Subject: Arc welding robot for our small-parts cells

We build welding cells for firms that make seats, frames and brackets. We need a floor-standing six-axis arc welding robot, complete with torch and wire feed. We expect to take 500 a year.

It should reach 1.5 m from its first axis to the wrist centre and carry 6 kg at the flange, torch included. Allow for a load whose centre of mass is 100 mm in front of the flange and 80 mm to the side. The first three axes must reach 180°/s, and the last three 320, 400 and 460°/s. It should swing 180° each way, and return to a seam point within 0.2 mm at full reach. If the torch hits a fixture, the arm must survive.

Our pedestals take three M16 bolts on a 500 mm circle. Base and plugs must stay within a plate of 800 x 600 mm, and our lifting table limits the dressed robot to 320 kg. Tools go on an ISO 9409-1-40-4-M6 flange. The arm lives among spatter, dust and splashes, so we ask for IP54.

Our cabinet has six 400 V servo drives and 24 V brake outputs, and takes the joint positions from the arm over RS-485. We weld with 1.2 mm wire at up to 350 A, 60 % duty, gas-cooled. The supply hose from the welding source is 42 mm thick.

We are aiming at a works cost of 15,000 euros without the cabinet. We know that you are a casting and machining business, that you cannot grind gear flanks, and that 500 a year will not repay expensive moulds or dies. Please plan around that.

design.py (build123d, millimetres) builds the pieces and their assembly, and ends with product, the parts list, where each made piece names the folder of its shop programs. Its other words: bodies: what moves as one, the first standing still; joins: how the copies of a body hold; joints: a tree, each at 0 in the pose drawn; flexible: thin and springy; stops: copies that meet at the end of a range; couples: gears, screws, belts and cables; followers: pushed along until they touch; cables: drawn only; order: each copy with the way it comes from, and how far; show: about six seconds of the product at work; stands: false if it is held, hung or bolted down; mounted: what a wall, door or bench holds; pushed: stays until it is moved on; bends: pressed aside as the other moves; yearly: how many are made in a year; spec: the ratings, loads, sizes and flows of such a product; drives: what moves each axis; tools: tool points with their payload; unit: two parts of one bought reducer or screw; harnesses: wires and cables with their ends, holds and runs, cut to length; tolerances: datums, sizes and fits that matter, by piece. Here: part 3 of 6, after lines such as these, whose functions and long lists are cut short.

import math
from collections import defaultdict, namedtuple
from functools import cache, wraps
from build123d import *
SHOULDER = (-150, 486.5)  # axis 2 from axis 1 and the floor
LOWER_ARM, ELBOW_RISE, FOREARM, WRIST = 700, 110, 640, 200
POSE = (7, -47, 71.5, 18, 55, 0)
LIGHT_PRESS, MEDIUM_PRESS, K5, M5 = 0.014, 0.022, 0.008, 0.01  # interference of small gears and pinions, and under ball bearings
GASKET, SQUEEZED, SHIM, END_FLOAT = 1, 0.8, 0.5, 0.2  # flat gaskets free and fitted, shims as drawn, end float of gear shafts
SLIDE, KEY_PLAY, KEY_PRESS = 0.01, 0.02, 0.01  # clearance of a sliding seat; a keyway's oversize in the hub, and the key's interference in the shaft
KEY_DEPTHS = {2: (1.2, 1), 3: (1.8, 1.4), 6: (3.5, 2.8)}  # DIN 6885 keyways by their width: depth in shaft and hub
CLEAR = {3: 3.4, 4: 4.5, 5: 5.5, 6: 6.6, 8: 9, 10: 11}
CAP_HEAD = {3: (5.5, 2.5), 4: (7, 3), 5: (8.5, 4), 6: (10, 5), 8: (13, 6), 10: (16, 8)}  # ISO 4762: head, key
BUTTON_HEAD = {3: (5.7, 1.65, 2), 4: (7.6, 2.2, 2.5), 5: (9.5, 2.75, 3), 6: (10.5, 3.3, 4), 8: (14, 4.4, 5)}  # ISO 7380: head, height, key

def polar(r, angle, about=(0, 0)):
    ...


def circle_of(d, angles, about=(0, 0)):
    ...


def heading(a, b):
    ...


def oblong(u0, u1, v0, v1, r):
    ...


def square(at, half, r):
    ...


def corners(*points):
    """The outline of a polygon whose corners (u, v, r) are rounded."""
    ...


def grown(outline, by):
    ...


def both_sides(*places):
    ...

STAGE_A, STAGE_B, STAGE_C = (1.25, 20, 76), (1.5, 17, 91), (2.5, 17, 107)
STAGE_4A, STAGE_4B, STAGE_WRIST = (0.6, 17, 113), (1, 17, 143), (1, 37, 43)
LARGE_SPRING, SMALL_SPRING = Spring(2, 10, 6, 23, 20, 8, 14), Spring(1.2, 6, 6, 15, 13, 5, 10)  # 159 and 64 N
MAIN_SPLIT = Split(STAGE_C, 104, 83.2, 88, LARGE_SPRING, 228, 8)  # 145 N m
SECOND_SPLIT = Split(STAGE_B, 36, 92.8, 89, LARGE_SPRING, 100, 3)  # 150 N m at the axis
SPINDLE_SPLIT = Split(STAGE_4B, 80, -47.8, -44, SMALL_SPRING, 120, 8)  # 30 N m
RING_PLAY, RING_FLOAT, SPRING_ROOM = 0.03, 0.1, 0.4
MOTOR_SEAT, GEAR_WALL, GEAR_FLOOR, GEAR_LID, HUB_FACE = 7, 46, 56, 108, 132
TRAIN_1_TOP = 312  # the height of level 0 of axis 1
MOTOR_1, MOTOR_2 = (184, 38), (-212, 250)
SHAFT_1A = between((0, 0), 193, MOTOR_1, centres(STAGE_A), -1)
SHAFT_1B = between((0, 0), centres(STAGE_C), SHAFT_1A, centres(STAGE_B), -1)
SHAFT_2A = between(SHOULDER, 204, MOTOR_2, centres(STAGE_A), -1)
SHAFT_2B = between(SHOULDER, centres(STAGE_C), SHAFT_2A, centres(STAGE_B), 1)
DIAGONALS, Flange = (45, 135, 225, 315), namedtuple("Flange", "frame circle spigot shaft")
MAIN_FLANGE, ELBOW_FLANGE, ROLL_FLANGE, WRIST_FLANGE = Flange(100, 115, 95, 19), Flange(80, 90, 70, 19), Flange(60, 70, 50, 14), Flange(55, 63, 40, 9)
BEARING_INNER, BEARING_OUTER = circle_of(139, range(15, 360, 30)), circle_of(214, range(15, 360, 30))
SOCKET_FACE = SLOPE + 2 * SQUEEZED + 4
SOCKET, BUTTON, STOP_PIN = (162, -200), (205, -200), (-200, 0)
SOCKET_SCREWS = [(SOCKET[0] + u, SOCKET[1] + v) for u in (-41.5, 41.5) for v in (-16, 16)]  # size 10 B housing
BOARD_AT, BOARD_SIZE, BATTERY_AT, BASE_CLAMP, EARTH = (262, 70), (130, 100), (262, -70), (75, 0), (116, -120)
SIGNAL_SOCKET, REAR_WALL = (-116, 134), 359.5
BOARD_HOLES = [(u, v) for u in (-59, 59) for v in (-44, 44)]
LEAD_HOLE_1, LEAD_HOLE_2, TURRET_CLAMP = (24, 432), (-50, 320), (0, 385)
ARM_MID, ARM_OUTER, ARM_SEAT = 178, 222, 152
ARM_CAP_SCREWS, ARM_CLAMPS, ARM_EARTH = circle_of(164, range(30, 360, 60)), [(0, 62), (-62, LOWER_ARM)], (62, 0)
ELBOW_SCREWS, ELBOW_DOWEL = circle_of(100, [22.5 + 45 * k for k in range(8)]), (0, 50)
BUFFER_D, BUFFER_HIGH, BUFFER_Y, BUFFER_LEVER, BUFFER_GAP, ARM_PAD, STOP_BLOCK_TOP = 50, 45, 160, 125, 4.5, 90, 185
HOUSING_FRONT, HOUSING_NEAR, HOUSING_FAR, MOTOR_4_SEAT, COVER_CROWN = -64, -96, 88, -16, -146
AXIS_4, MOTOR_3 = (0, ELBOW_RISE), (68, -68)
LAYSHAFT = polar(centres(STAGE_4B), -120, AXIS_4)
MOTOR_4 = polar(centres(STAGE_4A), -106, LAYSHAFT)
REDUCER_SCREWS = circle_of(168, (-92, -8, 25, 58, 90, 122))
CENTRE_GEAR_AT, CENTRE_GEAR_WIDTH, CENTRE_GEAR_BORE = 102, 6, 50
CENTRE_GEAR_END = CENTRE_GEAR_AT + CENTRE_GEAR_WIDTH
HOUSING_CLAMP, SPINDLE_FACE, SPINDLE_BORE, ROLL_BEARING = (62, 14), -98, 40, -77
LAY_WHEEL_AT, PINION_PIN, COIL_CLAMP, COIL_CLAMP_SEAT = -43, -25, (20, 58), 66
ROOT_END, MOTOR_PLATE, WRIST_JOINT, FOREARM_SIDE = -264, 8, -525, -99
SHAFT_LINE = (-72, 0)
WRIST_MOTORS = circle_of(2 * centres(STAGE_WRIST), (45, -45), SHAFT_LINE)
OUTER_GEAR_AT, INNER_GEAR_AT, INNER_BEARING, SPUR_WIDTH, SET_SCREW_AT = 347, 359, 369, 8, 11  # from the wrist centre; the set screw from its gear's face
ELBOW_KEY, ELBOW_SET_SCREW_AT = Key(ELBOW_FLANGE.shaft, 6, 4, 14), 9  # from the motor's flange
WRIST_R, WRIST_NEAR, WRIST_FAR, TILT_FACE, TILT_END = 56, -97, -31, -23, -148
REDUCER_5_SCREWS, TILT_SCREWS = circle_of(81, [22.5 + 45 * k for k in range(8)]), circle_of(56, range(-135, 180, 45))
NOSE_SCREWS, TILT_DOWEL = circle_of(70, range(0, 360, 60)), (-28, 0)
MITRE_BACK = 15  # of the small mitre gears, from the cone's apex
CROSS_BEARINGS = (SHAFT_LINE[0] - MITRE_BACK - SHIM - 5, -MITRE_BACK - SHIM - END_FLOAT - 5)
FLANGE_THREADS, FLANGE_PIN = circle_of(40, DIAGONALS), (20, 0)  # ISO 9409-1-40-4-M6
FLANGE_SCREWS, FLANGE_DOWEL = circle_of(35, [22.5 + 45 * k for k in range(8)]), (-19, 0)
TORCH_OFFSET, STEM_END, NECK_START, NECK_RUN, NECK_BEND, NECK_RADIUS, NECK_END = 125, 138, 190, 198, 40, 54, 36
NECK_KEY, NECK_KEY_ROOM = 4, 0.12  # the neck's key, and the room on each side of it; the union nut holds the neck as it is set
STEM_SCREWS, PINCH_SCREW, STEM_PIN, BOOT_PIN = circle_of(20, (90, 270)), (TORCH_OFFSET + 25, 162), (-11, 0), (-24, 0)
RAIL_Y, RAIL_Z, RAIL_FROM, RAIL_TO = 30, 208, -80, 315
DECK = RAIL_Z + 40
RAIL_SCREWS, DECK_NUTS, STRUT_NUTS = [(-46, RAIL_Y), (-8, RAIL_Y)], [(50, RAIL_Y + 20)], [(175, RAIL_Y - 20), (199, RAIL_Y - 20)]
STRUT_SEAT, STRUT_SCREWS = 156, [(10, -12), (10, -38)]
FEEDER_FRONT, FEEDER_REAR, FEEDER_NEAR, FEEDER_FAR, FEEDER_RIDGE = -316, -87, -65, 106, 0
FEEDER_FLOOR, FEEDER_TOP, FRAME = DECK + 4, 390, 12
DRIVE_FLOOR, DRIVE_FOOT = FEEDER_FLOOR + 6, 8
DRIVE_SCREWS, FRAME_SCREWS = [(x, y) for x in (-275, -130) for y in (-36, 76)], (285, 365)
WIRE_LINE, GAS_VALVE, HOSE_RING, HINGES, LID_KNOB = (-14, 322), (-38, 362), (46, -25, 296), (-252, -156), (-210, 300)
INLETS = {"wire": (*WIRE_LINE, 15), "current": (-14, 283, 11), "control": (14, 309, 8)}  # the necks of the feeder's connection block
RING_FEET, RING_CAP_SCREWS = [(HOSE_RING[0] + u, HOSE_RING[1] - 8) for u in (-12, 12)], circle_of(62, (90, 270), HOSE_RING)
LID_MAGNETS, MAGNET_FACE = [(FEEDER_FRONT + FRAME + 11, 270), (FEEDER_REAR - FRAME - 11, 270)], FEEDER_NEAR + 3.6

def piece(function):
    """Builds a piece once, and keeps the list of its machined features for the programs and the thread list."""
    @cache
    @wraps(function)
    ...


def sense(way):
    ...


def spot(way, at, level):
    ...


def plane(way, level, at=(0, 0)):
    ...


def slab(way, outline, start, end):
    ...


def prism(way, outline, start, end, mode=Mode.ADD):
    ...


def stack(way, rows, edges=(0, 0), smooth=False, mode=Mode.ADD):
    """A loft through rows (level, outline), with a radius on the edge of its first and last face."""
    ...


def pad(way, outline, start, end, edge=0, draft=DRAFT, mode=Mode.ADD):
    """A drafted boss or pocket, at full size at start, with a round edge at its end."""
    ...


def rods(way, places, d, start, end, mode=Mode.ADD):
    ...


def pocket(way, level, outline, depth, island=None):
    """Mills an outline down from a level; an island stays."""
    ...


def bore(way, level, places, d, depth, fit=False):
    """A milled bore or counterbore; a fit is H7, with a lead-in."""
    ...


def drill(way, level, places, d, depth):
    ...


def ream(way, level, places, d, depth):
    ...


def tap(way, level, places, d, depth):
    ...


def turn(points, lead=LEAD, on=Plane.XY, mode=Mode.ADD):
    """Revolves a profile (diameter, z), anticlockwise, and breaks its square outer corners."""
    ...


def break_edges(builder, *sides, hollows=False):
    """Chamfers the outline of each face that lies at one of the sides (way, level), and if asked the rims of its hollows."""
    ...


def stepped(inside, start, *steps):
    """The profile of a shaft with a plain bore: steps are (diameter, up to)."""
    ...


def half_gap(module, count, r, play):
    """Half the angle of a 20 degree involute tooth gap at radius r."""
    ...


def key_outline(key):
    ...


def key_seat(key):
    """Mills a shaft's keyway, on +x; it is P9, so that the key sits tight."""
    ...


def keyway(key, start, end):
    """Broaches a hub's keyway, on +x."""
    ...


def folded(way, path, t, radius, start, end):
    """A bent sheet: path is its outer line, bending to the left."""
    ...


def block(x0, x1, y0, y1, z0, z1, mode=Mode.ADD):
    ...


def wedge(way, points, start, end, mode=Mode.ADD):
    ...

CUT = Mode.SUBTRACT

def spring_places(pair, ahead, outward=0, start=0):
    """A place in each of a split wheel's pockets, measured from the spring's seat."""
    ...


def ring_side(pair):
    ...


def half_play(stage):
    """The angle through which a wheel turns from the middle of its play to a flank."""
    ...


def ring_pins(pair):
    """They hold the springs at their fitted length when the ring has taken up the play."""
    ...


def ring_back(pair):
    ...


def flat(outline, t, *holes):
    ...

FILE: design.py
# ---- Wire feeder and its mount ----
def rail_section():
    """Outline and voids of an 80 x 40 extrusion with 8 mm slots."""
    slot = [(-4.7, 0), (-4.1, 0.6), (-4.1, 4.3), (-10, 4.3), (-10, 6.5), (-4.5, 12.2), (4.5, 12.2), (10, 6.5), (10, 4.3), (4.1, 4.3), (4.1, 0.6), (4.7, 0)]
    outline = []
    for angle, half, depth, slots in ((0, 40, 20, (-20, 20)), (90, 20, 40, (0,)), (180, 40, 20, (-20, 20)), (270, 20, 40, (0,))):
        side = [(2 - half, 0), *((at + u, v) for at in slots for u, v in slot), (half - 2, 0), (half - 0.6, 0.6)]
        outline += [polar(u, angle, polar(v - depth, angle + 90)) for u, v in side]
    voids = [[(-7, -17), (7, -17), (7, -12), (13, -6), (13, 6), (7, 12), (7, 17), (-7, 17), (-7, 12), (-13, 6), (-13, -6), (-7, -12)]]
    return outline, voids + [circle_of(6.8, range(0, 360, 20), (u, 0)) for u in (-20, 20)]


@piece
def make_rail():
    outline, voids = rail_section()
    with BuildPart() as p:
        wedge("X", outline, RAIL_FROM, RAIL_TO)
        for void in voids:
            wedge("X", void, RAIL_FROM, RAIL_TO, CUT)
        drill("+Z", 20, [(x, 0) for x, _ in RAIL_SCREWS], CLEAR[8], 41)
        break_edges(p, ("-X", RAIL_FROM), ("+X", RAIL_TO), hollows=True)
    return p.part


DECK_PATH, DECK_FROM, DECK_TO = [(114, DECK - 20), (114, DECK + 4), (-72, DECK + 4), (-72, DECK - 20)], FEEDER_FRONT - 4, 78
DECK_HOLES = [(RAIL_SCREWS + DECK_NUTS, CLEAR[8]), (RING_FEET, CLEAR[5]), (DRIVE_SCREWS, CLEAR[5])]


@cache
def feeder_plate_blank():
    with BuildPart() as p:
        folded("X", DECK_PATH, 4, 5, DECK_FROM, DECK_TO)
        for places, d in DECK_HOLES:
            rods("Z", places, d, DECK, DECK + 4, CUT)
    return p.part


@piece
def make_feeder_plate():
    with BuildPart() as p:
        add(feeder_plate_blank())
        break_edges(p, ("-X", DECK_FROM), ("+X", DECK_TO), ("-Z", DECK_PATH[0][1]))
    return p.part


@piece
def make_insulating_plate():
    with BuildPart() as p:  # between the live wire drive and the earthed case
        flat(oblong(-293, -112, -52, 94, 6), DRIVE_FLOOR - FEEDER_FLOOR - 2, (DRIVE_SCREWS, 8.2))
    return p.part


STRUT_Y, STRUT_FLANGE = -14, 38  # outer face of the web, and the flanges' reach from it
STRUT_FROM, STRUT_TO = STRUT_SEAT + 8, 210
STRUT_WEB = [(STRUT_FROM, -52), (195, -52), (STRUT_TO, -30), (STRUT_TO, RAIL_Z - 7), (STRUT_FROM, RAIL_Z - 7)]


@piece
def make_strut():
    with BuildPart() as p:
        wedge("Y", STRUT_WEB, STRUT_Y, STRUT_Y + 3)
        folded("X", [(STRUT_Y + STRUT_FLANGE, RAIL_Z), (STRUT_Y, RAIL_Z), (STRUT_Y, RAIL_Z - 8)], 3, 3, STRUT_FROM, STRUT_TO)
        folded("Z", [(STRUT_SEAT, STRUT_Y + STRUT_FLANGE), (STRUT_SEAT, STRUT_Y), (STRUT_FROM + 1, STRUT_Y)], 3, 3, -52, 2)
        rods("Z", STRUT_NUTS, CLEAR[8], RAIL_Z - 3, RAIL_Z, CUT)
        rods("X", [(STRUT_NUTS[0][1], z) for _, z in STRUT_SCREWS], CLEAR[8], STRUT_SEAT, STRUT_SEAT + 3, CUT)
    return p.part


CASE_PATH = [(FEEDER_NEAR + 4, FEEDER_FLOOR), (FEEDER_FAR, FEEDER_FLOOR), (FEEDER_FAR, FEEDER_TOP), (FEEDER_RIDGE + 14, FEEDER_TOP)]
HIP = 30  # how far each end frame's roof reaches in at the ridge
HINGE_LINE = (FEEDER_RIDGE + 13, FEEDER_TOP + 3)

CASE_HINGE_SCREWS, LID_HINGE_SCREWS = ([(x + u, HINGE_LINE[0] + v) for x in HINGES for u in (-8, 8)] for v in (8, -7))


def hip(end, way, gap=0):
    """Plan of an end frame's roof."""
    inner = end + way * (FRAME + gap)
    return [(end, FEEDER_FAR - 8), (inner, FEEDER_FAR - 8), (inner + way * HIP, FEEDER_RIDGE + 14), (inner + way * HIP, FEEDER_RIDGE - 2), (inner, FEEDER_NEAR + 12), (end, FEEDER_NEAR + 12)]


@piece
def make_feeder_case():
    with BuildPart() as p:
        folded("X", CASE_PATH, 2, 2, FEEDER_FRONT, FEEDER_REAR)
        for end, way in ((FEEDER_FRONT, 1), (FEEDER_REAR, -1)):
            wedge("Z", hip(end, way, 0.5), FEEDER_TOP - 3, FEEDER_TOP + 1, CUT)
            rods("Y", [(end + way * FRAME / 2, z) for z in FRAME_SCREWS], CLEAR[4], FEEDER_FAR - 2, FEEDER_FAR, CUT)
        rods("Z", DRIVE_SCREWS, CLEAR[5], FEEDER_FLOOR, FEEDER_FLOOR + 2, CUT)
        rods("Z", CASE_HINGE_SCREWS, CLEAR[3], FEEDER_TOP - 2, FEEDER_TOP, CUT)
        rods("Z", CASE_HINGE_SCREWS, 8, FEEDER_FLOOR, FEEDER_FLOOR + 2, CUT)  # the driver's way to them
        rods("Z", [(x, HINGE_LINE[0] + 16) for x in (HINGES[0] - 18, HINGES[1] + 18)], 4, FEEDER_TOP - 2, FEEDER_TOP, CUT)
    return p.part


def end_frame(end, way):
    floor, far = FEEDER_FLOOR + 2, FEEDER_FAR - 2
    section = corners((FEEDER_NEAR, floor, 1), (far, floor, 3), (far, FEEDER_TOP - 2.2, 3), (FEEDER_NEAR, FEEDER_TOP - 2.2, 6))
    with BuildPart() as p:
        prism("X", section, end, end + way * FRAME)
        wedge("Z", hip(end, way), FEEDER_TOP - 3, FEEDER_TOP)
        for window in (oblong(20, 89, 332, 378, 5), oblong(20, 89, 270, 322, 5), oblong(-55, 10, 270, 296, 5), oblong(-55, 10, 348, 378, 5)):
            prism("X", window, end, end + way * (FRAME - 3), CUT)
        rods("X", [WIRE_LINE], 30.5, end, end + way * FRAME, CUT)
        magnet = LID_MAGNETS[way < 0]
        block(*sorted((end + way * (FRAME - 1), magnet[0] + way * 9)), MAGNET_FACE + 0.2, MAGNET_FACE + 9, floor, magnet[1] + 10)
        rods("Y", [magnet], 12.3, MAGNET_FACE, MAGNET_FACE + 4, CUT)
        if way < 0:
            rods("X", [GAS_VALVE], 13.2, end, end + way * FRAME, CUT)
            for name in ("current", "control"):
                prism("X", grown([INLETS[name]], 0.25), end, end + way * FRAME, CUT)
        rods("Y", [(end + way * FRAME / 2, z) for z in FRAME_SCREWS], 3.3, far - 12, far, CUT)
    return p.part


@piece
def make_front_frame():
    return end_frame(FEEDER_FRONT, 1)


@piece
def make_rear_frame():
    return end_frame(FEEDER_REAR, -1)


LID_PATH = [(FEEDER_RIDGE + 12, FEEDER_TOP), (FEEDER_NEAR, FEEDER_TOP), (FEEDER_NEAR, FEEDER_FLOOR + 1)]


@piece
def make_feeder_lid():
    with BuildPart() as p:
        folded("X", LID_PATH, 2, 6, FEEDER_FRONT + FRAME + 1, FEEDER_REAR - FRAME - 1)
        for end, way in ((FEEDER_FRONT, 1), (FEEDER_REAR, -1)):
            wedge("Z", hip(end, way, 1), FEEDER_TOP - 3, FEEDER_TOP + 1, CUT)
        rods("Y", [LID_KNOB], CLEAR[4], FEEDER_NEAR, FEEDER_NEAR + 2, CUT)
        rods("Z", LID_HINGE_SCREWS, CLEAR[3], FEEDER_TOP - 2, FEEDER_TOP, CUT)
    return p.part


def hose_clamp(keep):
    """One half of the split ring that grips the 42 mm supply hose."""
    x, y, z = HOSE_RING
    stack("X", [(level, [(y, z, 40), (y - 30, DECK + 10, 6), (y + 30, DECK + 10, 6)]) for level in (x - 22, x + 22)], (3, 3))
    prism("X", [(y, z, 43), (y - 40, z - 14, 6), (y + 40, z - 14, 6)], x - 8, x + 8)
    rods("X", [(y, z)], 46, x - 22, x, CUT)
    rods("X", [(y, z)], 41, x, x + 22, CUT)
    split(bisect_by=Plane.XY.offset(z), keep=keep)


@piece
def make_hose_ring():
    with BuildPart() as p:
        hose_clamp(Keep.BOTTOM)
        rods("Z", RING_FEET, 3.8, DECK + 4, DECK + 19, CUT)
        rods("Z", RING_CAP_SCREWS, 3.8, HOSE_RING[2] - 14, HOSE_RING[2], CUT)
    return p.part


@piece
def make_hose_ring_cap():
    z = HOSE_RING[2]
    with BuildPart() as p:
        hose_clamp(Keep.TOP)
        rods("Z", RING_CAP_SCREWS, CLEAR[5], z, z + 5, CUT)
        rods("Z", RING_CAP_SCREWS, 10.5, z + 5, z + 45, CUT)
    return p.part


# ---- Torch: z runs from the tool flange ----
@piece
def make_adapter():
    with BuildPart() as p:
        turn([(50, -8), (90, -8), (90, 4), (69.95, 4), (69.95, 20), (54, 20), (54, 8), (24, 8), (24, 0), (50, 0)], 0.8)
        drill("+Z", 8, FLANGE_THREADS, CLEAR[6], 9)
        drill("+Z", 8, [FLANGE_PIN], 6.2, 9)
        for way in ("+X", "-X", "+Y", "-Y"):
            tap(way, 35 * sense(way), [(0, 14)], 5, 10)
    return p.part


BRACKET_SIDE = corners((-34, 134, 1), (18, 134, 6), (44, 148, 9), (170, 148, 1), (170, 176, 1), (18, 176, 6), (-2, 166, 9), (-34, 166, 1))
BRACKET_PLAN = [(0, 0, 22), (32, -25, -12), (90, -25, -12), (TORCH_OFFSET, 0, 26), (TORCH_OFFSET + 28, -8, 4), (TORCH_OFFSET + 28, 8, 4), (TORCH_OFFSET, 0, 26), (90, 25, -12), (32, 25, -12)]
BRACKET_BLOCK, SCREEN_PLUG = (-25, 160, -28, 28, 132, 178), (68, 0)


@piece
def make_torch_bracket():
    with BuildPart() as p:
        block(*BRACKET_BLOCK)
        pocket("+Y", 28, oblong(-60, 196, 108, 202, 12), 28.5, BRACKET_SIDE)
        pocket("-Y", -28, oblong(-60, 196, 108, 202, 12), 28.5, BRACKET_SIDE)
        bore("-Y", -28, [PINCH_SCREW], 9.5, 20)
        drill("-Y", -8, [PINCH_SCREW], CLEAR[5], 8)
        tap("-Y", 0, [PINCH_SCREW], 5, 20)
        pocket("-Z", 132, oblong(-46, 182, -50, 50, 12), 25, BRACKET_PLAN)
        bore("-Z", 134, [(0, 0)], 36, STEM_END - 134, True)
        bore("-Z", 148, [(TORCH_OFFSET, 0)], 36, 29, True)
        ream("-Z", STEM_END, [STEM_PIN], 5, 7)
        ream("-Z", 148, [(TORCH_OFFSET + BOOT_PIN[0], 0)], 5, 7)
        pocket("+Z", 178, oblong(-46, 182, -50, 50, 12), 22, BRACKET_PLAN)
        bore("+Z", 176, STEM_SCREWS, 11, 18)
        drill("+Z", 158, STEM_SCREWS, CLEAR[6], 21)
        pocket("+X", TORCH_OFFSET + 33, oblong(-2.05, 2.05, 143, 181, 2.02), 16)
        tap("-Z", 148, [SCREEN_PLUG], 5, 9)
    return p.part


NECK_TIP = Pos(TORCH_OFFSET - NECK_RADIUS, 0, NECK_START + NECK_RUN) * Rot(0, -NECK_BEND, 0) * Pos(NECK_RADIUS, 0, NECK_END)


def swan_neck(outside, inside, start, beyond):
    bend = NECK_START + NECK_RUN
    with BuildPart(mode=Mode.PRIVATE) as p:
        with BuildLine(Plane.XZ):
            Line((TORCH_OFFSET, start), (TORCH_OFFSET, bend))
            bow = CenterArc((TORCH_OFFSET - NECK_RADIUS, bend), NECK_RADIUS, 0, NECK_BEND)
            Line(bow @ 1, bow @ 1 + (bow % 1) * (NECK_END + beyond))
        with BuildSketch(Plane((TORCH_OFFSET, 0, start))):
            Circle(outside / 2)
            Circle(inside / 2, mode=CUT)
        sweep()
    return p.part


@piece
def make_torch_neck():
    """The dead outer jacket."""
    return swan_neck(18, 15, 210, -3)


@piece
def make_neck_insulation():
    with BuildPart() as p:  # with the collar under the nut
        add(swan_neck(15, 13, 208, 0))
        turn(stepped(13, 206, (30, 210)), 0, Plane((TORCH_OFFSET, 0, 0)))
    return p.part


@piece
def make_neck_conductor():
    with BuildPart() as p:  # the key on its plug sets the plane of the bend
        add(swan_neck(13, 8.5, 200, 0))
        turn(stepped(8.5, NECK_START, (18, 206)), 0, Plane((TORCH_OFFSET, 0, 0)))
        block(TORCH_OFFSET + 8, TORCH_OFFSET + 12, -NECK_KEY / 2, NECK_KEY / 2, 198, 206)
    return p.part


@piece
def make_neck_liner():
    """Leads the wire from the cable's end to the contact tip; the gas flows round it."""
    return swan_neck(4, 1.5, 138, 28)


@piece
def make_tip_holder():
    with BuildPart() as p:
        turn(stepped(5, 0, (16, 14), (12, 36)))
        tap("+Z", 36, [(0, 0)], 6, 10)
        drill("-Z", 0, [(0, 0)], 8.5, 22)
        drill("+X", 6, [(0, 19)], 2.5, 13)  # gas holes
    return p.part


@piece
def make_nozzle_insulator():
    with BuildPart() as p:
        turn([(18, -10), (25, -10), (25, 6), (22, 6), (22, 16), (16, 16), (16, -3), (18, -3)])
    return p.part


@piece
def make_gas_nozzle():
    with BuildPart() as p:
        turn([(22, 6), (25, 6), (25, 56), (19, 72), (16, 72), (21, 55), (21, 16), (22, 16)])
    return p.part


@piece
def make_measurement_board():
    with BuildPart() as p:
        Box(*BOARD_SIZE, 1.6, align=(Align.CENTER, Align.CENTER, Align.MIN))
        rods("Z", BOARD_HOLES, 3.2, 0, 1.6, CUT)
    return p.part


# ---- Standard parts ----
def key_socket(across, top, depth):
    wedge("Z", circle_of(across / math.cos(math.pi / 6), range(0, 360, 60)), top - depth, top, CUT)


@cache
def cap_screw(d, length):
    head, key = CAP_HEAD[d]
    with BuildPart() as p:
        turn([(0, -length), (d - 0.8, -length), (d, 0.4 - length), (d, 0), (head, 0), (head, 0.9 * d), (head - 0.2 * d, d), (0, d)], 0)
        key_socket(key, d, 0.55 * d)
    return p.part


@cache
def button_screw(d, length):
    head, high, key = BUTTON_HEAD[d]
    with BuildPart() as p:
        turn([(0, -length), (d - 0.8, -length), (d, 0.4 - length), (d, 0), (head, 0), (head, 0.15 * high), (0.8 * head, 0.6 * high), (0.5 * head, high), (0, high)], 0)
        key_socket(key, high, 0.6 * high)
    return p.part


@cache
def set_screw(d, length):
    with BuildPart() as p:
        turn([(0, -length), (d - 1.2, -length), (d, 0.6 - length), (d, 0), (0, 0)], 0)
        key_socket(d / 2, 0, 0.39 * length)
    return p.part


@cache
def tapping_screw(d, length):
    with BuildPart() as p:
        turn([(0, -length), (0.2 * d, -length), (d, 0.8 * d - length), (d, 0), (1.9 * d, 0), (1.9 * d, 0.48 * d), (1.25 * d, 0.83 * d), (0, 0.83 * d)], 0)
        key_socket(0.6 * d, 0.83 * d, 0.4 * d)
    return p.part


@cache
def make_blanking_plug():
    with BuildPart() as p:
        turn(stepped(0, -12, (16.2, 0), (26, 3)), 0.8)
    return p.part


@cache
def dowel(d, length):
    with BuildPart() as p:
        turn(stepped(0, 0, (d, length)))
    return p.part


@cache
def diamond_pin(d, length):
    """Its free half is relieved along x, the line to the round dowel, so that their distance may be 0.07 off."""
    with BuildPart() as p:
        turn(stepped(0, 0, (d, length / 2), (d - 0.02, length)))
        for side in (-d, d):
            wedge("Z", [(0.35 * side, 0), (0.04 * side, 0.55 * d), (side, 0.55 * d), (side, -0.55 * d), (0.04 * side, -0.55 * d)], length / 2, length, CUT)
    return p.part


@cache
def sleeve(inside, outside, width, lead=0.3):
    with BuildPart() as p:
        turn(stepped(inside, 0, (outside, width)), lead)
    return p.part


@cache
def open_ring(inside, outside, width, gap):
    """A spring pin, snap ring or circlip as it sits; lugs and chamfers are left off."""
    with BuildPart() as p:
        turn(stepped(inside, 0, (outside, width)), 0)
        block(-gap / 2, gap / 2, 0, outside, 0, width, CUT)
    return p.part


@cache
def parallel_key(key):
    """DIN 6885 A, as it lies in its shaft."""
    floor = key.shaft / 2 - KEY_DEPTHS[key.width][0]
    with BuildPart() as p:
        prism("X", grown(key_outline(key), KEY_PRESS / 2), floor, floor + key.width)
    return p.part


def coil_spring(spring):
    return sleeve(spring.outer - 2 * spring.wire, spring.outer, spring.fitted, 0)


def make_large_gear_spring():
    return coil_spring(LARGE_SPRING)


def make_small_gear_spring():
    return coil_spring(SMALL_SPRING)


def inner_ring(d, outside, width):
    return sleeve(d, d + 0.32 * (outside - d), width)


def outer_ring(d, outside, width):
    """With the rolling elements and their cage."""
    race, shoulder = d + 0.32 * (outside - d) + 0.1, outside - 0.3 * (outside - d)
    with BuildPart() as p:
        turn([(race, 0.3), (shoulder, 0.3), (shoulder, 0), (outside, 0), (outside, width), (shoulder, width), (shoulder, width - 0.3), (race, width - 0.3)], 0.2)
    return p.part


@cache
def lip_seal(d, outside, width):
    t = min(1, (outside - d) / 12, width / 6)
    with BuildPart() as p:
        turn([(d + 3 * t, 0), (outside, 0), (outside, width), (outside - 3 * t, width), (outside - 3 * t, 2 * t), (d + 5 * t, 2 * t), (d + 3 * t, width - t), (d, width - t), (d, width - 2 * t)], 0)
    return p.part


@cache
def make_shoulder_buffer():
    with BuildPart() as p:
        turn(stepped(0, -20, (10, 0), (BUFFER_D, BUFFER_HIGH)), 1)
    return p.part


@cache
def make_grease_nipple():
    with BuildPart() as p:
        turn([(0, -5.5), (6, -5.5), (6, 3), (4.5, 4), (4.5, 6), (6.5, 7), (4, 10), (0, 10)], 0)
        wedge("Z", circle_of(8.1, range(0, 360, 60)), 0, 3)
    return p.part


@cache
def make_screw_plug():
    """DIN 908 M12x1.5 on its 1.5 mm sealing ring."""
    with BuildPart() as p:
        turn(stepped(0, -10.5, (12, 0), (17, 4.5)))
        key_socket(6, 4.5, 7)
    return p.part


@cache
def nut(d, across, high, collar=0):
    over = across / math.cos(math.pi / 6)
    with BuildPart() as p:
        wedge("Z", circle_of(over, range(0, 360, 60)), 0, high)
        turn([(d, 0), (across - 0.2, 0), (over + 0.2, 0.6), (over + 0.2, high - 0.6), (across - 0.2, high), (d, high)], 0, mode=Mode.INTERSECT)
        if collar:
            turn(stepped(d, high, (1.5 * d, high + collar)), 0)
    return p.part


@cache
def make_insulating_bush():
    with BuildPart() as p:
        turn(stepped(5.2, -11, (8, 0), (16, 3)), 0)
    return p.part


CLAMP_HEIGHT = 22


@cache
def make_cable_clamp(bundle):
    """A hinged, rubber-lined clip on an M6 stud; the cable is laid in along its y."""
    with BuildPart() as p:
        turn(stepped(0, -7, (6, 0), (11, 14)))
        rods("Y", [(0, CLAMP_HEIGHT)], bundle + 9, -6, 6)
        rods("Y", [(0, CLAMP_HEIGHT)], bundle, -6, 6, CUT)
    return p.part


@cache
def make_spacer():
    with BuildPart() as p:
        wedge("Z", circle_of(6.3, range(0, 360, 60)), 0, 10)
        rods("Z", [(0, 0)], 3, -4, 0)
        rods("Z", [(0, 0)], 3, 3, 10, CUT)
    return p.part


@piece
def make_slot_nut():
    with BuildPart() as p:
        wedge("X", [(-8, -4.3), (-8, -7), (-4, -11), (4, -11), (8, -7), (8, -4.3)], -10, 10)
        tap("+Z", -4.3, [(0, 0)], 8, 6.7)
    return p.part


# ---- Bought units ----
@piece
def make_main_bearing_inner():
    """With the crossed rollers, which run in the outer ring's vee."""
    with BuildPart() as p:
        turn([(115, 0), (176, 0), (176, 6), (192, 14), (176, 22), (176, 28), (115, 28)])
        tap("-Z", 0, BEARING_INNER, 8, 28)
    return p.part


@piece
def make_main_bearing_outer():
    with BuildPart() as p:
        turn([(176.1, 0), (240, 0), (240, 28), (176.1, 28), (176.1, 22), (192.1, 14), (176.1, 6)])
        bore("-Z", 0, BEARING_OUTER, 14, 8.5)
        drill("-Z", 0, BEARING_OUTER, CLEAR[8], 28)
    return p.part


def motor_frame(standard, length, flange):
    """A servo motor's case behind its flange at z = 0, with a channel for each screw and the room of its rotor."""
    size, _, pilot, shaft = standard
    half = size / 2
    prism("Z", oblong(-half, half, -half, half, size / 10), -flange, 0)
    body, cut = half * 0.94, half * 0.52
    outline = corners(*[(*polar(u, a, polar(v, a + 90)), 2) for a in (0, 90, 180, 270) for u, v in ((body, -cut), (body, cut), (cut + 2, cut + 2))])
    prism("Z", outline, -length, -flange)
    turn(stepped(0, -1, (pilot - 0.02, 3)))
    turn(stepped(0, 8 - length, (size * 0.55 + 1, -flange), (shaft + 0.1, 4)), 0, mode=CUT)


@cache
def rotor(standard, length, flange, reach, socket=0, key=None):
    """Shaft, magnets, brake disc and resolver; a socket takes a pinion's shank and its cross pin."""
    size, shaft = standard.frame, standard.shaft
    with BuildPart() as p:
        turn(stepped(0, 8.1 - length, (size * 0.3, 16 - length), (shaft, 20 - length), (size * 0.5, 25 - length), (shaft, 30 - length), (size * 0.55, -flange - 0.1), (shaft, reach)))
        if socket:
            bore("+Z", reach, [(0, 0)], socket, 2 * socket, True)
            drill("+X", shaft / 2, [(0, MOTOR_4_SEAT - PINION_PIN)], 3, shaft)
        if key:
            key_seat(key)
    return p.part


MOTOR_GLANDS = {1: {"motor": (61, 14, -78), "resolver": (61, 14, -118)}, 2: {"motor": (50, -69, -57)}}  # mouths, facing +x
# Motors 3 to 6 have one socket for power and brake and one for the resolver: their mouths, and the way that they face
MOTOR_SOCKETS = {3: ((0, 50, -128), (0, 50, -150), "+Y"), 4: ((0, -38, -62), (0, -38, -82), "-Y"), 5: ((0, 8, -108), (0, -8, -108), "-Z"), 6: ((0, 8, -108), (0, -8, -108), "-Z")}
PLUGS = {"motor": ("Mini-Fit 2x3", 14.4, 10.2, 9.5), "resolver": ("Micro-Fit 2x5", 16.6, 7.6, 6.5)}  # width, height and depth of each one's socket


@piece
def make_main_motor(axis):
    with BuildPart() as p:
        motor_frame(MAIN_FLANGE, 128, 12)
        prism("Z", corners(*[(*polar(49, a, polar(v, a + 90)), 3) for a in (0, 90, 180, 270) for v in (-21, 21)]), -132, -122)
        pad("Z", [(0, 0, 43)], -130, -198 if axis == 1 else -184, 3, 3)
        bore("+Z", 3, [(0, 0)], 35, 7, True)  # for the shaft's oil seal
        for z in (-96 if axis == 1 else -57, -146):  # connection boxes with their latches
            block(-22, 22, -58, -36, z - 15, z + 15)
            stack("X", [(x, oblong(-82, -56, z - 18, z + 18, 5)) for x in ((-26, 58) if axis == 1 else (-42, 36))], (4.5, 4.5))
            for x in (12, 22):
                prism("X", oblong(-84, -54, z - 20, z + 20, 6), x, x + 5)
        for x, y, z in MOTOR_GLANDS[axis].values():
            turn(stepped(0, x - 16, (18, x - 10), (13, x - 8), (16, x)), 0.8, plane("+X", 0, (y, z)))
        for z in (-22, -116):  # seams of the end shields
            add(slab("Z", square((0, 0), 47.5, 1), z, z + 1) - slab("Z", square((0, 0), 46.2, 1), z, z + 1) - slab("Z", [(50, 14, 10)], z, z + 1), mode=CUT)
        for place in both_sides((45.5, 17), (-45.5, 17)):  # heads of the rear shield's screws
            rods("Z", [place], 5.5, -135, -131)
            wedge("Z", circle_of(2.9, range(0, 360, 60), place), -135, -133.5, CUT)
        drill("+Z", 0, circle_of(MAIN_FLANGE.circle, DIAGONALS), CLEAR[8], 12)
    return p.part


def motor_sockets(axis):
    *mouths, way = MOTOR_SOCKETS[axis]
    for mouth, (_, wide, high, deep) in zip(mouths, PLUGS.values()):
        inward = Plane(mouth, (1, 0, 0), spot(way, (0, 0), -sense(way))).location
        add(inward * slab("Z", oblong(-wide / 2 - 3, wide / 2 + 3, -high / 2 - 2, high / 2 + 2, 1), 0, 14))
        add(inward * Solid.make_box(wide, high, deep, Plane((-wide / 2, -high / 2, 0))), mode=CUT)


@piece
def make_elbow_motor():
    with BuildPart() as p:
        motor_frame(ELBOW_FLANGE, 165, 10)
        bore("+Z", 3, [(0, 0)], 35, 7, True)  # for the shaft's oil seal
        motor_sockets(3)
        drill("+Z", 0, circle_of(ELBOW_FLANGE.circle, DIAGONALS), CLEAR[6], 10)
    return p.part


@piece
def make_roll_motor():
    with BuildPart() as p:
        motor_frame(ROLL_FLANGE, 94, 10)
        rods("Z", [(0, 0)], 40, -110, -94)  # resolver cap
        motor_sockets(4)
        drill("+Z", 0, circle_of(ROLL_FLANGE.circle, DIAGONALS), CLEAR[5], 10)
    return p.part


@piece
def make_wrist_motor():
    with BuildPart() as p:
        motor_frame(WRIST_FLANGE, 98, 6)
        motor_sockets(5)
        drill("+Z", 0, circle_of(WRIST_FLANGE.circle, DIAGONALS), CLEAR[4], 6)
    return p.part


@piece
def make_elbow_reducer_case():
    with BuildPart() as p:
        turn(stepped(0, HOUSING_FAR - 6, (49.98, HOUSING_FAR), (184, 107), (152, 128)), on=plane("+Y", 0))
        prism("Y", square(MOTOR_3, 46, 14), HOUSING_FAR, 110)
        rods("Y", [(0, 0)], 136.2, CENTRE_GEAR_AT - 0.1, 128, CUT)
        rods("Y", [(0, 0)], CENTRE_GEAR_BORE - 0.1, HOUSING_FAR, CENTRE_GEAR_END)
        rods("Y", [(0, 0)], 36, 80, 128, CUT)
        bore("-Y", HOUSING_FAR, [MOTOR_3], ELBOW_FLANGE.spigot, 4)
        rods("Y", [MOTOR_3], 56, 92, CENTRE_GEAR_END + 0.5, CUT)
        tap("-Y", HOUSING_FAR, circle_of(ELBOW_FLANGE.circle, DIAGONALS, MOTOR_3), 6, 11)
        drill("+Y", 110, REDUCER_SCREWS, CLEAR[8], 23)
    return p.part


@piece
def make_elbow_input_gear():
    """It comes with the reducer, slides onto the motor's keyed shaft by hand, and goes in with the motor."""
    start, end = ELBOW_KEY.start, CENTRE_GEAR_END - HOUSING_FAR
    with BuildPart() as p:
        turn(stepped(ELBOW_KEY.shaft, start, (40, CENTRE_GEAR_AT - HOUSING_FAR), (55, end)))
        keyway(ELBOW_KEY, start, end)
        tap("+X", 20, [(0, ELBOW_SET_SCREW_AT)], 5, 9)
    return p.part


@piece
def make_elbow_reducer_output():
    with BuildPart() as p:
        turn(stepped(36, CENTRE_GEAR_END + 0.1, (136, HUB_FACE), (59.98, HUB_FACE + 6)), 1, plane("+Y", 0))
        tap("+Y", HUB_FACE, ELBOW_SCREWS, 8, 18)
        drill("+Y", HUB_FACE, [ELBOW_DOWEL], 8.1, 11)
    return p.part


@piece
def make_tilt_reducer_case():
    with BuildPart() as p:
        turn([(21.5, -48.5), (30, -48.5), (30, -47), (89.98, -47), (89.98, WRIST_FAR), (70.1, WRIST_FAR), (70.1, -44), (30, -44), (30, -42), (24, -42), (24, -47), (21.5, -47)], on=plane("+Y", 0))
        drill("+Y", WRIST_FAR, REDUCER_5_SCREWS, CLEAR[4], 16)
    return p.part


@piece
def make_tilt_reducer_output():
    with BuildPart() as p:
        turn([(50.2, -43.9), (70, -43.9), (70, TILT_FACE), (29.98, TILT_FACE), (29.98, -15), (16, -15), (16, CROSS_BEARINGS[1]), (13, CROSS_BEARINGS[1]), (13, -25),
              (21.5, -25), (21.5, -26), (24, -26), (24, -31.5), (50.2, -31.5)], on=plane("+Y", 0))
        tap("+Y", TILT_FACE, TILT_SCREWS, 4, 9.5)
        drill("+Y", TILT_FACE, [TILT_DOWEL], 5.1, 7)
    return p.part


@piece
def make_tilt_wave_generator():
    with BuildPart() as p:
        turn(stepped(9, -56, (14, -49), (15, -42), (17.5, -41), (50, -32), (17.5, -31), (15, -26)), 0.2)
    return p.part


@piece
def make_tool_reducer_case():
    with BuildPart() as p:
        turn([(20, -58), (47.98, -58), (47.98, -52), (79, -52), (79, -42), (57, -42), (57, -16), (48.1, -16), (48.1, -51), (20, -51)])
        drill("+Z", -42, NOSE_SCREWS, CLEAR[4], 10)
    return p.part


@piece
def make_tool_reducer_output():
    with BuildPart() as p:
        turn([(42.2, -50.9), (48, -50.9), (48, -14), (11.98, -14), (11.98, -9), (0, -9), (0, -27), (42.2, -27)])
        tap("+Z", -14, FLANGE_SCREWS, 4, 9)
        ream("+Z", -14, [FLANGE_DOWEL], 5, 8.5)
    return p.part


@piece
def make_tool_wave_generator():
    with BuildPart() as p:  # its hub slides onto the tool shaft's flat
        turn(stepped(7.02, 150, (42, 172)))
        block(2.51, 4, -3, 3, 150, 172)
    return p.part


@cache
def mitre_gear(module, count, width, hole, hub, back):
    """A stock 45 degree bevel gear with its cone's apex at the origin."""
    pitch = module * count / 2
    cone, slant = pitch * math.sqrt(2), math.sqrt(0.5)
    toe = 1 - width / cone
    heel = lambda h: (2 * (pitch + h * module * slant), pitch - h * module * slant)
    small = lambda point: (point[0] * toe, point[1] * toe)
    with BuildPart() as p:
        front = max(small(heel(-2))[1], back - 7.5)
        turn([(hole, front), (small(heel(-2))[0] - 1, front), small(heel(-2)), small(heel(0.9)), heel(0.9), heel(-2.5), (hub, heel(-2.5)[1]), (hub, back - 1), (hole + 2.4, back), (hole, back)], 0)
        side = [(h, math.radians(half_gap(module, count / slant, cone + h * module, 0.1)) / slant) for h in (-1.25, -0.2, 1.1)]
        flanks = [[Vector(heel(h)[0] / 2 * math.cos(a), s * heel(h)[0] / 2 * math.sin(a), heel(h)[1]) for h, a in side] for s in (1, -1)]
        sections = []
        for k in (toe - 0.06, 1.06):
            a, b = ([v * k for v in flank] for flank in flanks)
            sections.append(Wire([Edge.make_three_point_arc(*a), Edge.make_line(a[2], b[2]), Edge.make_three_point_arc(*b[::-1]), Edge.make_line(b[0], a[0])]))
        walls = Shell.make_loft(sections, True).faces()
        gap = Solid(Shell([*walls, *(Face.make_surface(s) for s in sections)])).fix()
        add([gap.rotate(Axis.Z, 360 * k / count) for k in range(count)], mode=CUT)
    return p.part


LARGE_MITRE, SMALL_MITRE = (1.25, 25, 5.5, 14 - MEDIUM_PRESS, 21, 23), (1, 20, 4.25, 6 - LIGHT_PRESS, 13, MITRE_BACK)  # ordered with their bores honed for a press fit


@piece
def make_base_socket():
    with BuildPart() as p:
        prism("Z", oblong(-46.5, 46.5, -21.5, 21.5, 3), 0, 4)
        prism("Z", oblong(-36.5, 36.5, -21.5, 21.5, 4), 4, 28)
        block(-32, 32, -17, 17, -14, 0)
        block(-30, 30, 20, 30, 18, 26)  # hinged cap, standing open
        stack("Y", [(y, oblong(-38, 38, 22, 72, 5)) for y in (27, 39)], (0, 3))
        drill("+Z", 4, [(u - SOCKET[0], v - SOCKET[1]) for u, v in SOCKET_SCREWS], CLEAR[4], 4)
    return p.part


@piece
def make_cable_hood():
    with BuildPart() as p:
        stack("Z", [(28, oblong(-36.5, 36.5, -21.5, 21.5, 5)), (92, oblong(-30, 35, -20, 20, 5))], (0, 3))
        turn(stepped(0, 30, (32, 46), (27, 58)), 1, plane("+X", 0, (0, 70)))
        for y in (-24.5, 21):  # locking levers
            block(-28, 28, y, y + 3.5, 29, 40)
    return p.part


@piece
def make_signal_socket():
    with BuildPart() as p:
        turn(stepped(0, -15, (16, 0), (23, 14)))
        wedge("Z", circle_of(28, range(0, 360, 60)), 0, 4)
    return p.part


SIGNAL_EXIT = (50, 0, 27)


@piece
def make_signal_plug():
    """Angled, with its union nut."""
    with BuildPart() as p:
        turn([(23, 5), (27, 5), (27, 18), (24, 18), (24, 38), (0, 38), (0, 14), (23, 14)], 0.8)
        turn(stepped(0, 0, (20, 40), (16, SIGNAL_EXIT[0])), 1, plane("+X", 0, SIGNAL_EXIT[1:]))
    return p.part


@piece
def make_brake_button():
    with BuildPart() as p:
        turn(stepped(0, -30, (15, -12), (16, 0), (19, 2), (12, 5)))
    return p.part


@piece
def make_button_nut():
    with BuildPart() as p:
        wedge("Z", circle_of(22, range(0, 360, 60)), -6, -3)
        rods("Z", [(0, 0)], 16, -6, -3, CUT)
    return p.part


@piece
def make_battery():
    """Two D cells side by side."""
    with BuildPart() as p:
        prism("Z", oblong(-48, 48, -10, 10, 4), 0, 4)
        stack("Z", [(z, oblong(-35, 35, -33, 33, 6)) for z in (0, 37)], (0, 4))
        rods("Z", circle_of(84, (0, 180)), CLEAR[4], 0, 4, CUT)
    return p.part


@piece
def make_wire_drive():
    """Four-roll plate with its gear motor and torch socket; it carries the welding current."""
    y, z = WIRE_LINE
    with BuildPart() as p:
        prism("Z", oblong(-285, -120, -46, 86, 8), DRIVE_FLOOR, DRIVE_FLOOR + DRIVE_FOOT)
        prism("Y", oblong(-268, -130, DRIVE_FLOOR + 2, 372, 8), y + 8, y + 20)
        rolls = [(x, z + v) for x in (-224, -176) for v in (-20.5, 20.5)]
        rods("Y", rolls, 40, y - 8, y + 8)
        rods("Y", rolls, 14, y - 14, y - 8)
        rods("Y", [(-200, 318)], 72, y + 20, 84)
        for x in (-262, -150):
            block(x, x + 14, y - 12, y + 8, z - 16, z + 16)
            rods("Z", [(x + 7, y - 3)], 14, z + 16, z + 52)
        rods("X", [WIRE_LINE], 30, FEEDER_FRONT - 12, -262)
        rods("X", [WIRE_LINE], 26, -136, -116)
        block(-286, -272, GAS_VALVE[0] - 8, y, z - 8, z + 8)  # gas port of the torch socket
        rods("X", [WIRE_LINE], 2, FEEDER_FRONT - 12, -116, CUT)  # the wire's way
        rods("Z", DRIVE_SCREWS, 8.2, DRIVE_FLOOR, DRIVE_FLOOR + DRIVE_FOOT, CUT)
    return p.part


@piece
def make_connection_block():
    """The drive's insulated sockets for wire conduit, welding cable and control cable."""
    with BuildPart() as p:
        prism("X", grown(list(INLETS.values()), 1), -116, FEEDER_REAR - FRAME)
        for inlet in INLETS.values():
            prism("X", [inlet], FEEDER_REAR - FRAME, FEEDER_REAR + 16)
        rods("X", [WIRE_LINE], 2, -116, FEEDER_REAR + 16, CUT)
    return p.part


@piece
def make_torch_plug():
    with BuildPart() as p:
        turn([(2, 10), (30, 10), (30, 0), (48, 0), (48, 20), (42, 22), (44, 60), (38, 92), (2, 92)], 1)
    return p.part


@piece
def make_lid_knob():
    with BuildPart() as p:
        turn([(0, 0), (36, 0), (36, 3), (26, 4), (30, 10), (26, 12), (0, 12)], 0)
        tap("-Z", 0, [(0, 0)], 4, 8)
    return p.part


@piece
def make_gas_valve():
    with BuildPart() as p:
        turn(stepped(0, -30, (22, -3), (13, 10)), 0.8)
    return p.part


@piece
def make_gas_coupling():
    with BuildPart() as p:
        turn([(13, 0), (18, 0), (18, 18), (22, 18), (22, 34), (14, 34), (14, 40), (5, 40), (5, 11), (13, 11)], 0.8)
    return p.part


@piece
def make_hinge_leaf(side):
    """One leaf of a butt hinge whose pin lies along x."""
    with BuildPart() as p:
        block(-14, 14, *sorted((side * 3.2, side * 12)), -3, 0)
        for x0, x1 in ((-14, -5), (5, 14)) if side > 0 else ((-4.9, 4.9),):
            rods("X", [(0, 0)], 5.6, x0, x1)
            block(x0, x1, *sorted((side * 1.5, side * 4)), -2.4, -0.5)
        rods("X", [(0, 0)], 2.5 if side > 0 else 2.6, -14, 14, Mode.ADD if side > 0 else CUT)
        rods("Z", [(u, 8 if side > 0 else -7) for u in (-8, 8)], 3, -3, 0, CUT)
    return p.part


@piece
def make_sensor_body():
    with BuildPart() as p:
        turn([(70, 4), (88, 4), (88, 36), (80, 42), (0, 42), (0, 22), (70, 22)], 1)
        rods("X", [(-16, 14)], 11, 38, 72)
        for way in ("+X", "-X", "+Y", "-Y"):
            bore(way, 45 * sense(way), [(0, 14)], 10.5, 4)
            drill(way, 41 * sense(way), [(0, 14)], CLEAR[5], 7)
    return p.part


@piece
def make_sensor_ring():
    with BuildPart() as p:
        turn(stepped(0, 42, (76, 47), (82, 56)), 1)
    return p.part


@piece
def make_sensor_bellows():
    with BuildPart() as p:
        turn([(0, 56), (78, 56), (78, 62), (86, 68), (87, 76), (84, 86), (0, 86)], 0)
    return p.part


@piece
def make_sensor_cone():
    with BuildPart() as p:
        turn([(0, 86), (86, 86), (86, 97), (78, 108), (62, 118), (46, 122), (0, 122)], 0)
    return p.part


@piece
def make_sensor_stem():
    with BuildPart() as p:
        turn(stepped(0, 122, (35.98, STEM_END)))
        tap("+Z", STEM_END, STEM_SCREWS, 6, 12)
        rods("Z", [STEM_PIN], 4.98, STEM_END, STEM_END + 6)  # index pin
    return p.part


@piece
def make_torch_boot():
    """Its insulating barrel sheathes the live body from end to end; a pin clocks it in the bracket."""
    with BuildPart() as p:
        turn([(0, 55), (38, 55), (44, 70), (48, 140), (58, 141), (58, 148), (35.97, 148), (35.97, 180), (31, 180), (31, 206), (26, 206), (26, 148), (4.1, 148), (4.1, 138), (0, 138)], 0)
        rods("Z", [BOOT_PIN], 4.98, 148, 154)
    return p.part

@piece
def make_torch_body():
    with BuildPart() as p:
        turn([(8.5, 148), (26, 148), (26, 206), (18.04, 206), (18.04, NECK_START), (8.5, NECK_START)])
        block(8, 14, -NECK_KEY / 2 - NECK_KEY_ROOM, NECK_KEY / 2 + NECK_KEY_ROOM, 197, 206, CUT)
    return p.part


@piece
def make_screen_plug():
    """Earths the sensor cable's screen on the bracket."""
    with BuildPart() as p:
        turn(stepped(0, -6, (5, 0), (12, 4), (10, 14), (7, 20)))
    return p.part


@piece
def make_torch_nut():
    with BuildPart() as p:
        turn([(36, 179), (44, 179), (44, 214), (36, 218), (24, 220), (22, 228), (18.4, 228), (18.4, 210), (36, 210)])
        rods("Z", circle_of(48, range(0, 360, 45)), 8, 182, 218, CUT)
    return p.part


@piece
def make_contact_tip():
    with BuildPart() as p:
        turn([(1.3, -8), (6, -8), (6, 0), (8, 0), (8, 26), (5, 34), (1.3, 34)], 0)
    return p.part


# ---- The links as they stand ----
BASE = Location()
TURRET = Rot(0, 0, POSE[0])
ARM = TURRET * Pos(SHOULDER[0], 0, SHOULDER[1]) * Rot(0, -POSE[1], 0)
ELBOW = ARM * Pos(0, 0, LOWER_ARM) * Rot(0, -POSE[2], 0)
FORE = ELBOW * Pos(0, 0, ELBOW_RISE) * Rot(-POSE[3], 0, 0)
CENTRE = FORE * Pos(-FOREARM, 0, 0)
TILT = CENTRE * Rot(0, -POSE[4], 0)
NOSE = TILT * Pos(-WRIST, 0, 0) * Rot(0, -90, 0)
TOOL = NOSE * Rot(0, 0, POSE[5])
PLACES, BODIES, BOUGHT, JOINS = defaultdict(list), defaultdict(list), {}, []


def hand(way):
    """1 if turning from u toward v is right-handed about a way, else -1."""
    return sense(way) * (-1 if way[1] == "Y" else 1)


def on(link, way="+Z", level=0, place=(0, 0), angle=0):
    """A place on a link, with z along a way, turned from u toward v."""
    return link * plane(way, level, place).location * Rot(0, 0, angle * hand(way))


def point(link, *p):
    return [round(v, 4) for v in (link * Pos(*p)).position]


def points(link, *places):
    return [point(link, *p) for p in places]


def toward(link, way):
    step = spot(way, (0, 0), sense(way)) if isinstance(way, str) else Vector(way).normalized()
    return [round(v, 7) for v in (link * Pos(step)).position - link.position]


def fit(name, part, body, *places):
    """Copies of a piece on a body."""
    for place in places:
        PLACES[name].append(place)
        BODIES[body].append(f"{name}-{len(PLACES[name])}")
    return [place * part for place in places]


def pressed(name, part, body, host, *places):
    JOINS.extend([f"{name}-{len(PLACES[name]) + k + 1}", host, "press"] for k in range(len(places)))
    return fit(name, part, body, *places)


def screws(name, d, length, body, link, way, level, places, standard="ISO4762"):
    BOUGHT[name] = {"bought": f"{standard} {'' if standard == 'TAPPING' else 'M'}{d}x{length}"}
    return fit(name, {"ISO4762": cap_screw, "ISO7380": button_screw, "ISO4026": set_screw, "TAPPING": tapping_screw}[standard](d, length), body, *(on(link, way, level, p) for p in places))


def meshed(a, teeth_a, angle, b, teeth_b):
    """The angle at which the gear at b meshes with the gear at a."""
    line = heading(a, b)
    return line + 180 + 180 / teeth_b - (angle - line) * teeth_a / teeth_b


def train(link, way, level, shafts, stages, angle):
    """Places of a gear train's shafts, from the output wheel back to the motor. A split wheel lies on one flank of its pinion."""
    places = [on(link, way, level, shafts[0], angle)]
    for a, b, stage in zip(shafts, shafts[1:], stages):
        lean = half_play(stage) * hand(way) * (stage in (MAIN_SPLIT.stage, SECOND_SPLIT.stage, SPINDLE_SPLIT.stage))
        angle = meshed(a, stage[2], angle + lean, b, stage[1])
        places.append(on(link, way, level, b, angle))
    return places


def ring_place(pair, place):
    """The ring lies on the pinion's other flank."""
    return place * Rot(0, 0, 2 * half_play(pair.stage))


def gear_springs(name, spring):
    """The springs of one size, each from its seat in the wheel toward the ring's pin."""
    springs = []
    for pair, place, body, _ in SPLIT_WHEELS:
        if pair.spring == spring:
            z = pair.face - sense(ring_side(pair)) * (spring.outer / 2 + SPRING_ROOM)
            seats = [place * Plane((*a, z), (0, 0, 1), (b[0] - a[0], b[1] - a[1], 0)).location for a, b in zip(spring_places(pair, 0), spring_places(pair, 1))]
            springs += fit(name, coil_spring(spring), body, *seats)
    return springs


def gear_pins(name, spring):
    """The pins against which those springs press."""
    pins, part = [], open_ring(0.6 * spring.pin, spring.pin, spring.pin_length, 0.5)
    for pair, place, body, ring in SPLIT_WHEELS:
        if pair.spring == spring:
            low = ring_back(pair) - spring.pin_length * (pair.back > pair.face)
            pins += pressed(name, part, body, ring, *(on(ring_place(pair, place), "+Z", low, p, heading((0, 0), p)) for p in ring_pins(pair)))
    return pins


def mitres(link, apex, a, b, count):
    """Places of two mitre gears whose hubs point along the ways a and b."""
    u, v = (spot(way, (0, 0), sense(way)) for way in (a, b))
    return link * Plane(apex, v, u).location, link * Plane(apex, u, v).location * Rot(0, 0, 180 / count)


WHEEL_1, SECOND_1, FIRST_1, ROTOR_1 = train(TURRET, "-Z", TRAIN_1_TOP, [(0, 0), SHAFT_1B, SHAFT_1A, MOTOR_1], (STAGE_C, STAGE_B, STAGE_A), -POSE[0])
WHEEL_2, SECOND_2, FIRST_2, ROTOR_2 = train(TURRET, "+Y", 0, [SHOULDER, SHAFT_2B, SHAFT_2A, MOTOR_2], (STAGE_C, STAGE_B, STAGE_A), POSE[1])
WHEEL_4, LAY_4, ROTOR_4 = train(ELBOW, "+X", 0, [AXIS_4, LAYSHAFT, MOTOR_4], (STAGE_4B, STAGE_4A), -POSE[3])
OUTER_GEAR, ROTOR_5 = train(CENTRE, "+X", OUTER_GEAR_AT, [SHAFT_LINE, WRIST_MOTORS[0]], [STAGE_WRIST], 0)
INNER_GEAR, ROTOR_6 = train(CENTRE, "+X", INNER_GEAR_AT, [SHAFT_LINE, WRIST_MOTORS[1]], [STAGE_WRIST], 0)
FLIP = Rot(180, 0, 0)
WRIST_ROTORS = [place * Pos(0, 0, FOREARM + ROOT_END - level) * FLIP for place, level in ((ROTOR_5, OUTER_GEAR_AT), (ROTOR_6, INNER_GEAR_AT))]
WRIST_GEARS = [ROTOR_5, ROTOR_6 * Pos(0, 0, SPUR_WIDTH) * FLIP]
SPLIT_WHEELS = [(MAIN_SPLIT, WHEEL_1, "base", "Main ring-1"), (MAIN_SPLIT, WHEEL_2, "lower arm", "Main ring-2"), (SECOND_SPLIT, SECOND_1, "second shaft 1", "Second ring-1"),
                (SECOND_SPLIT, SECOND_2, "second shaft 2", "Second ring-2"), (SPINDLE_SPLIT, WHEEL_4, "forearm", "Spindle ring-1")]
SHAFTS = on(CENTRE, "+X", 0, SHAFT_LINE)
MITRES_5 = mitres(CENTRE, (0, SHAFT_LINE[0], 0), "+X", "+Y", LARGE_MITRE[1])
MITRES_6 = mitres(CENTRE, (0, SHAFT_LINE[0], 0), "+X", "-Y", SMALL_MITRE[1]) + mitres(TILT, (0, 0, 0), "-Y", "-X", SMALL_MITRE[1])
CLAMPS = [("base", on(BASE, "+Z", 8, BASE_CLAMP, 90)), ("turret", on(TURRET, "-Y", 22, TURRET_CLAMP)), *(("lower arm", on(ARM, "+Y", ARM_SEAT, p)) for p in ARM_CLAMPS),
          ("arm housing", on(ELBOW, "-Y", 42, HOUSING_CLAMP, 90)), ("arm housing", on(ELBOW, "-Y", COIL_CLAMP_SEAT, COIL_CLAMP))]
ROTOR_3 = on(ELBOW, "+Y", HOUSING_FAR, MOTOR_3)
ELBOW_LINER, SPINDLE_LINER = on(ELBOW, "+Y", 0, (0, 0), 180), on(FORE, "+X", 0, (0, 0), 180)
SIGNAL_PLACE = on(BASE, "+X", REAR_WALL + 2 * SQUEEZED, SIGNAL_SOCKET)
SOCKET_PLACE, MOTOR_COVER = on(BASE, "+S", SOCKET_FACE, SOCKET), ELBOW * Pos(0, -SQUEEZED, 0)
MOTORS = [on(TURRET, "-Z", TRAIN_1_TOP - MOTOR_SEAT, MOTOR_1, 180), on(TURRET, "+Y", MOTOR_SEAT, MOTOR_2), on(ELBOW, "+Y", HOUSING_FAR, MOTOR_3, -90), on(ELBOW, "-X", MOTOR_4_SEAT, MOTOR_4),
          *(on(FORE, "-X", ROOT_END, p) for p in WRIST_MOTORS)]

TILT_REDUCER = "strain wave reducer size 20, 50:1, hollow shaft in two ball bearings, with sealed crossed roller bearing"
# Outer rings are a close fit, and are shut in by shoulders, covers or retainers; they are listed as pressed
SLIDING_RINGS = [("Bearing 6902", "Outer shaft-1"), ("Bearing 696", "Inner shaft-1"), ("Bearing 696", "Cross shaft-1"), ("Bearing 688", "Cross shaft-1"),  # these inner rings slide on by hand
                 ("Bearing 688", "Tilt reducer output-1"),  # it slides into the reducer's H7 seat, and lies between shoulder and shim
                 ("Bearing 608", "Arm housing-1"), ("Bearing 6001", "Front cover-1")]  # the layshaft's bearings are pressed onto it on the bench, and slide into their H7 seats
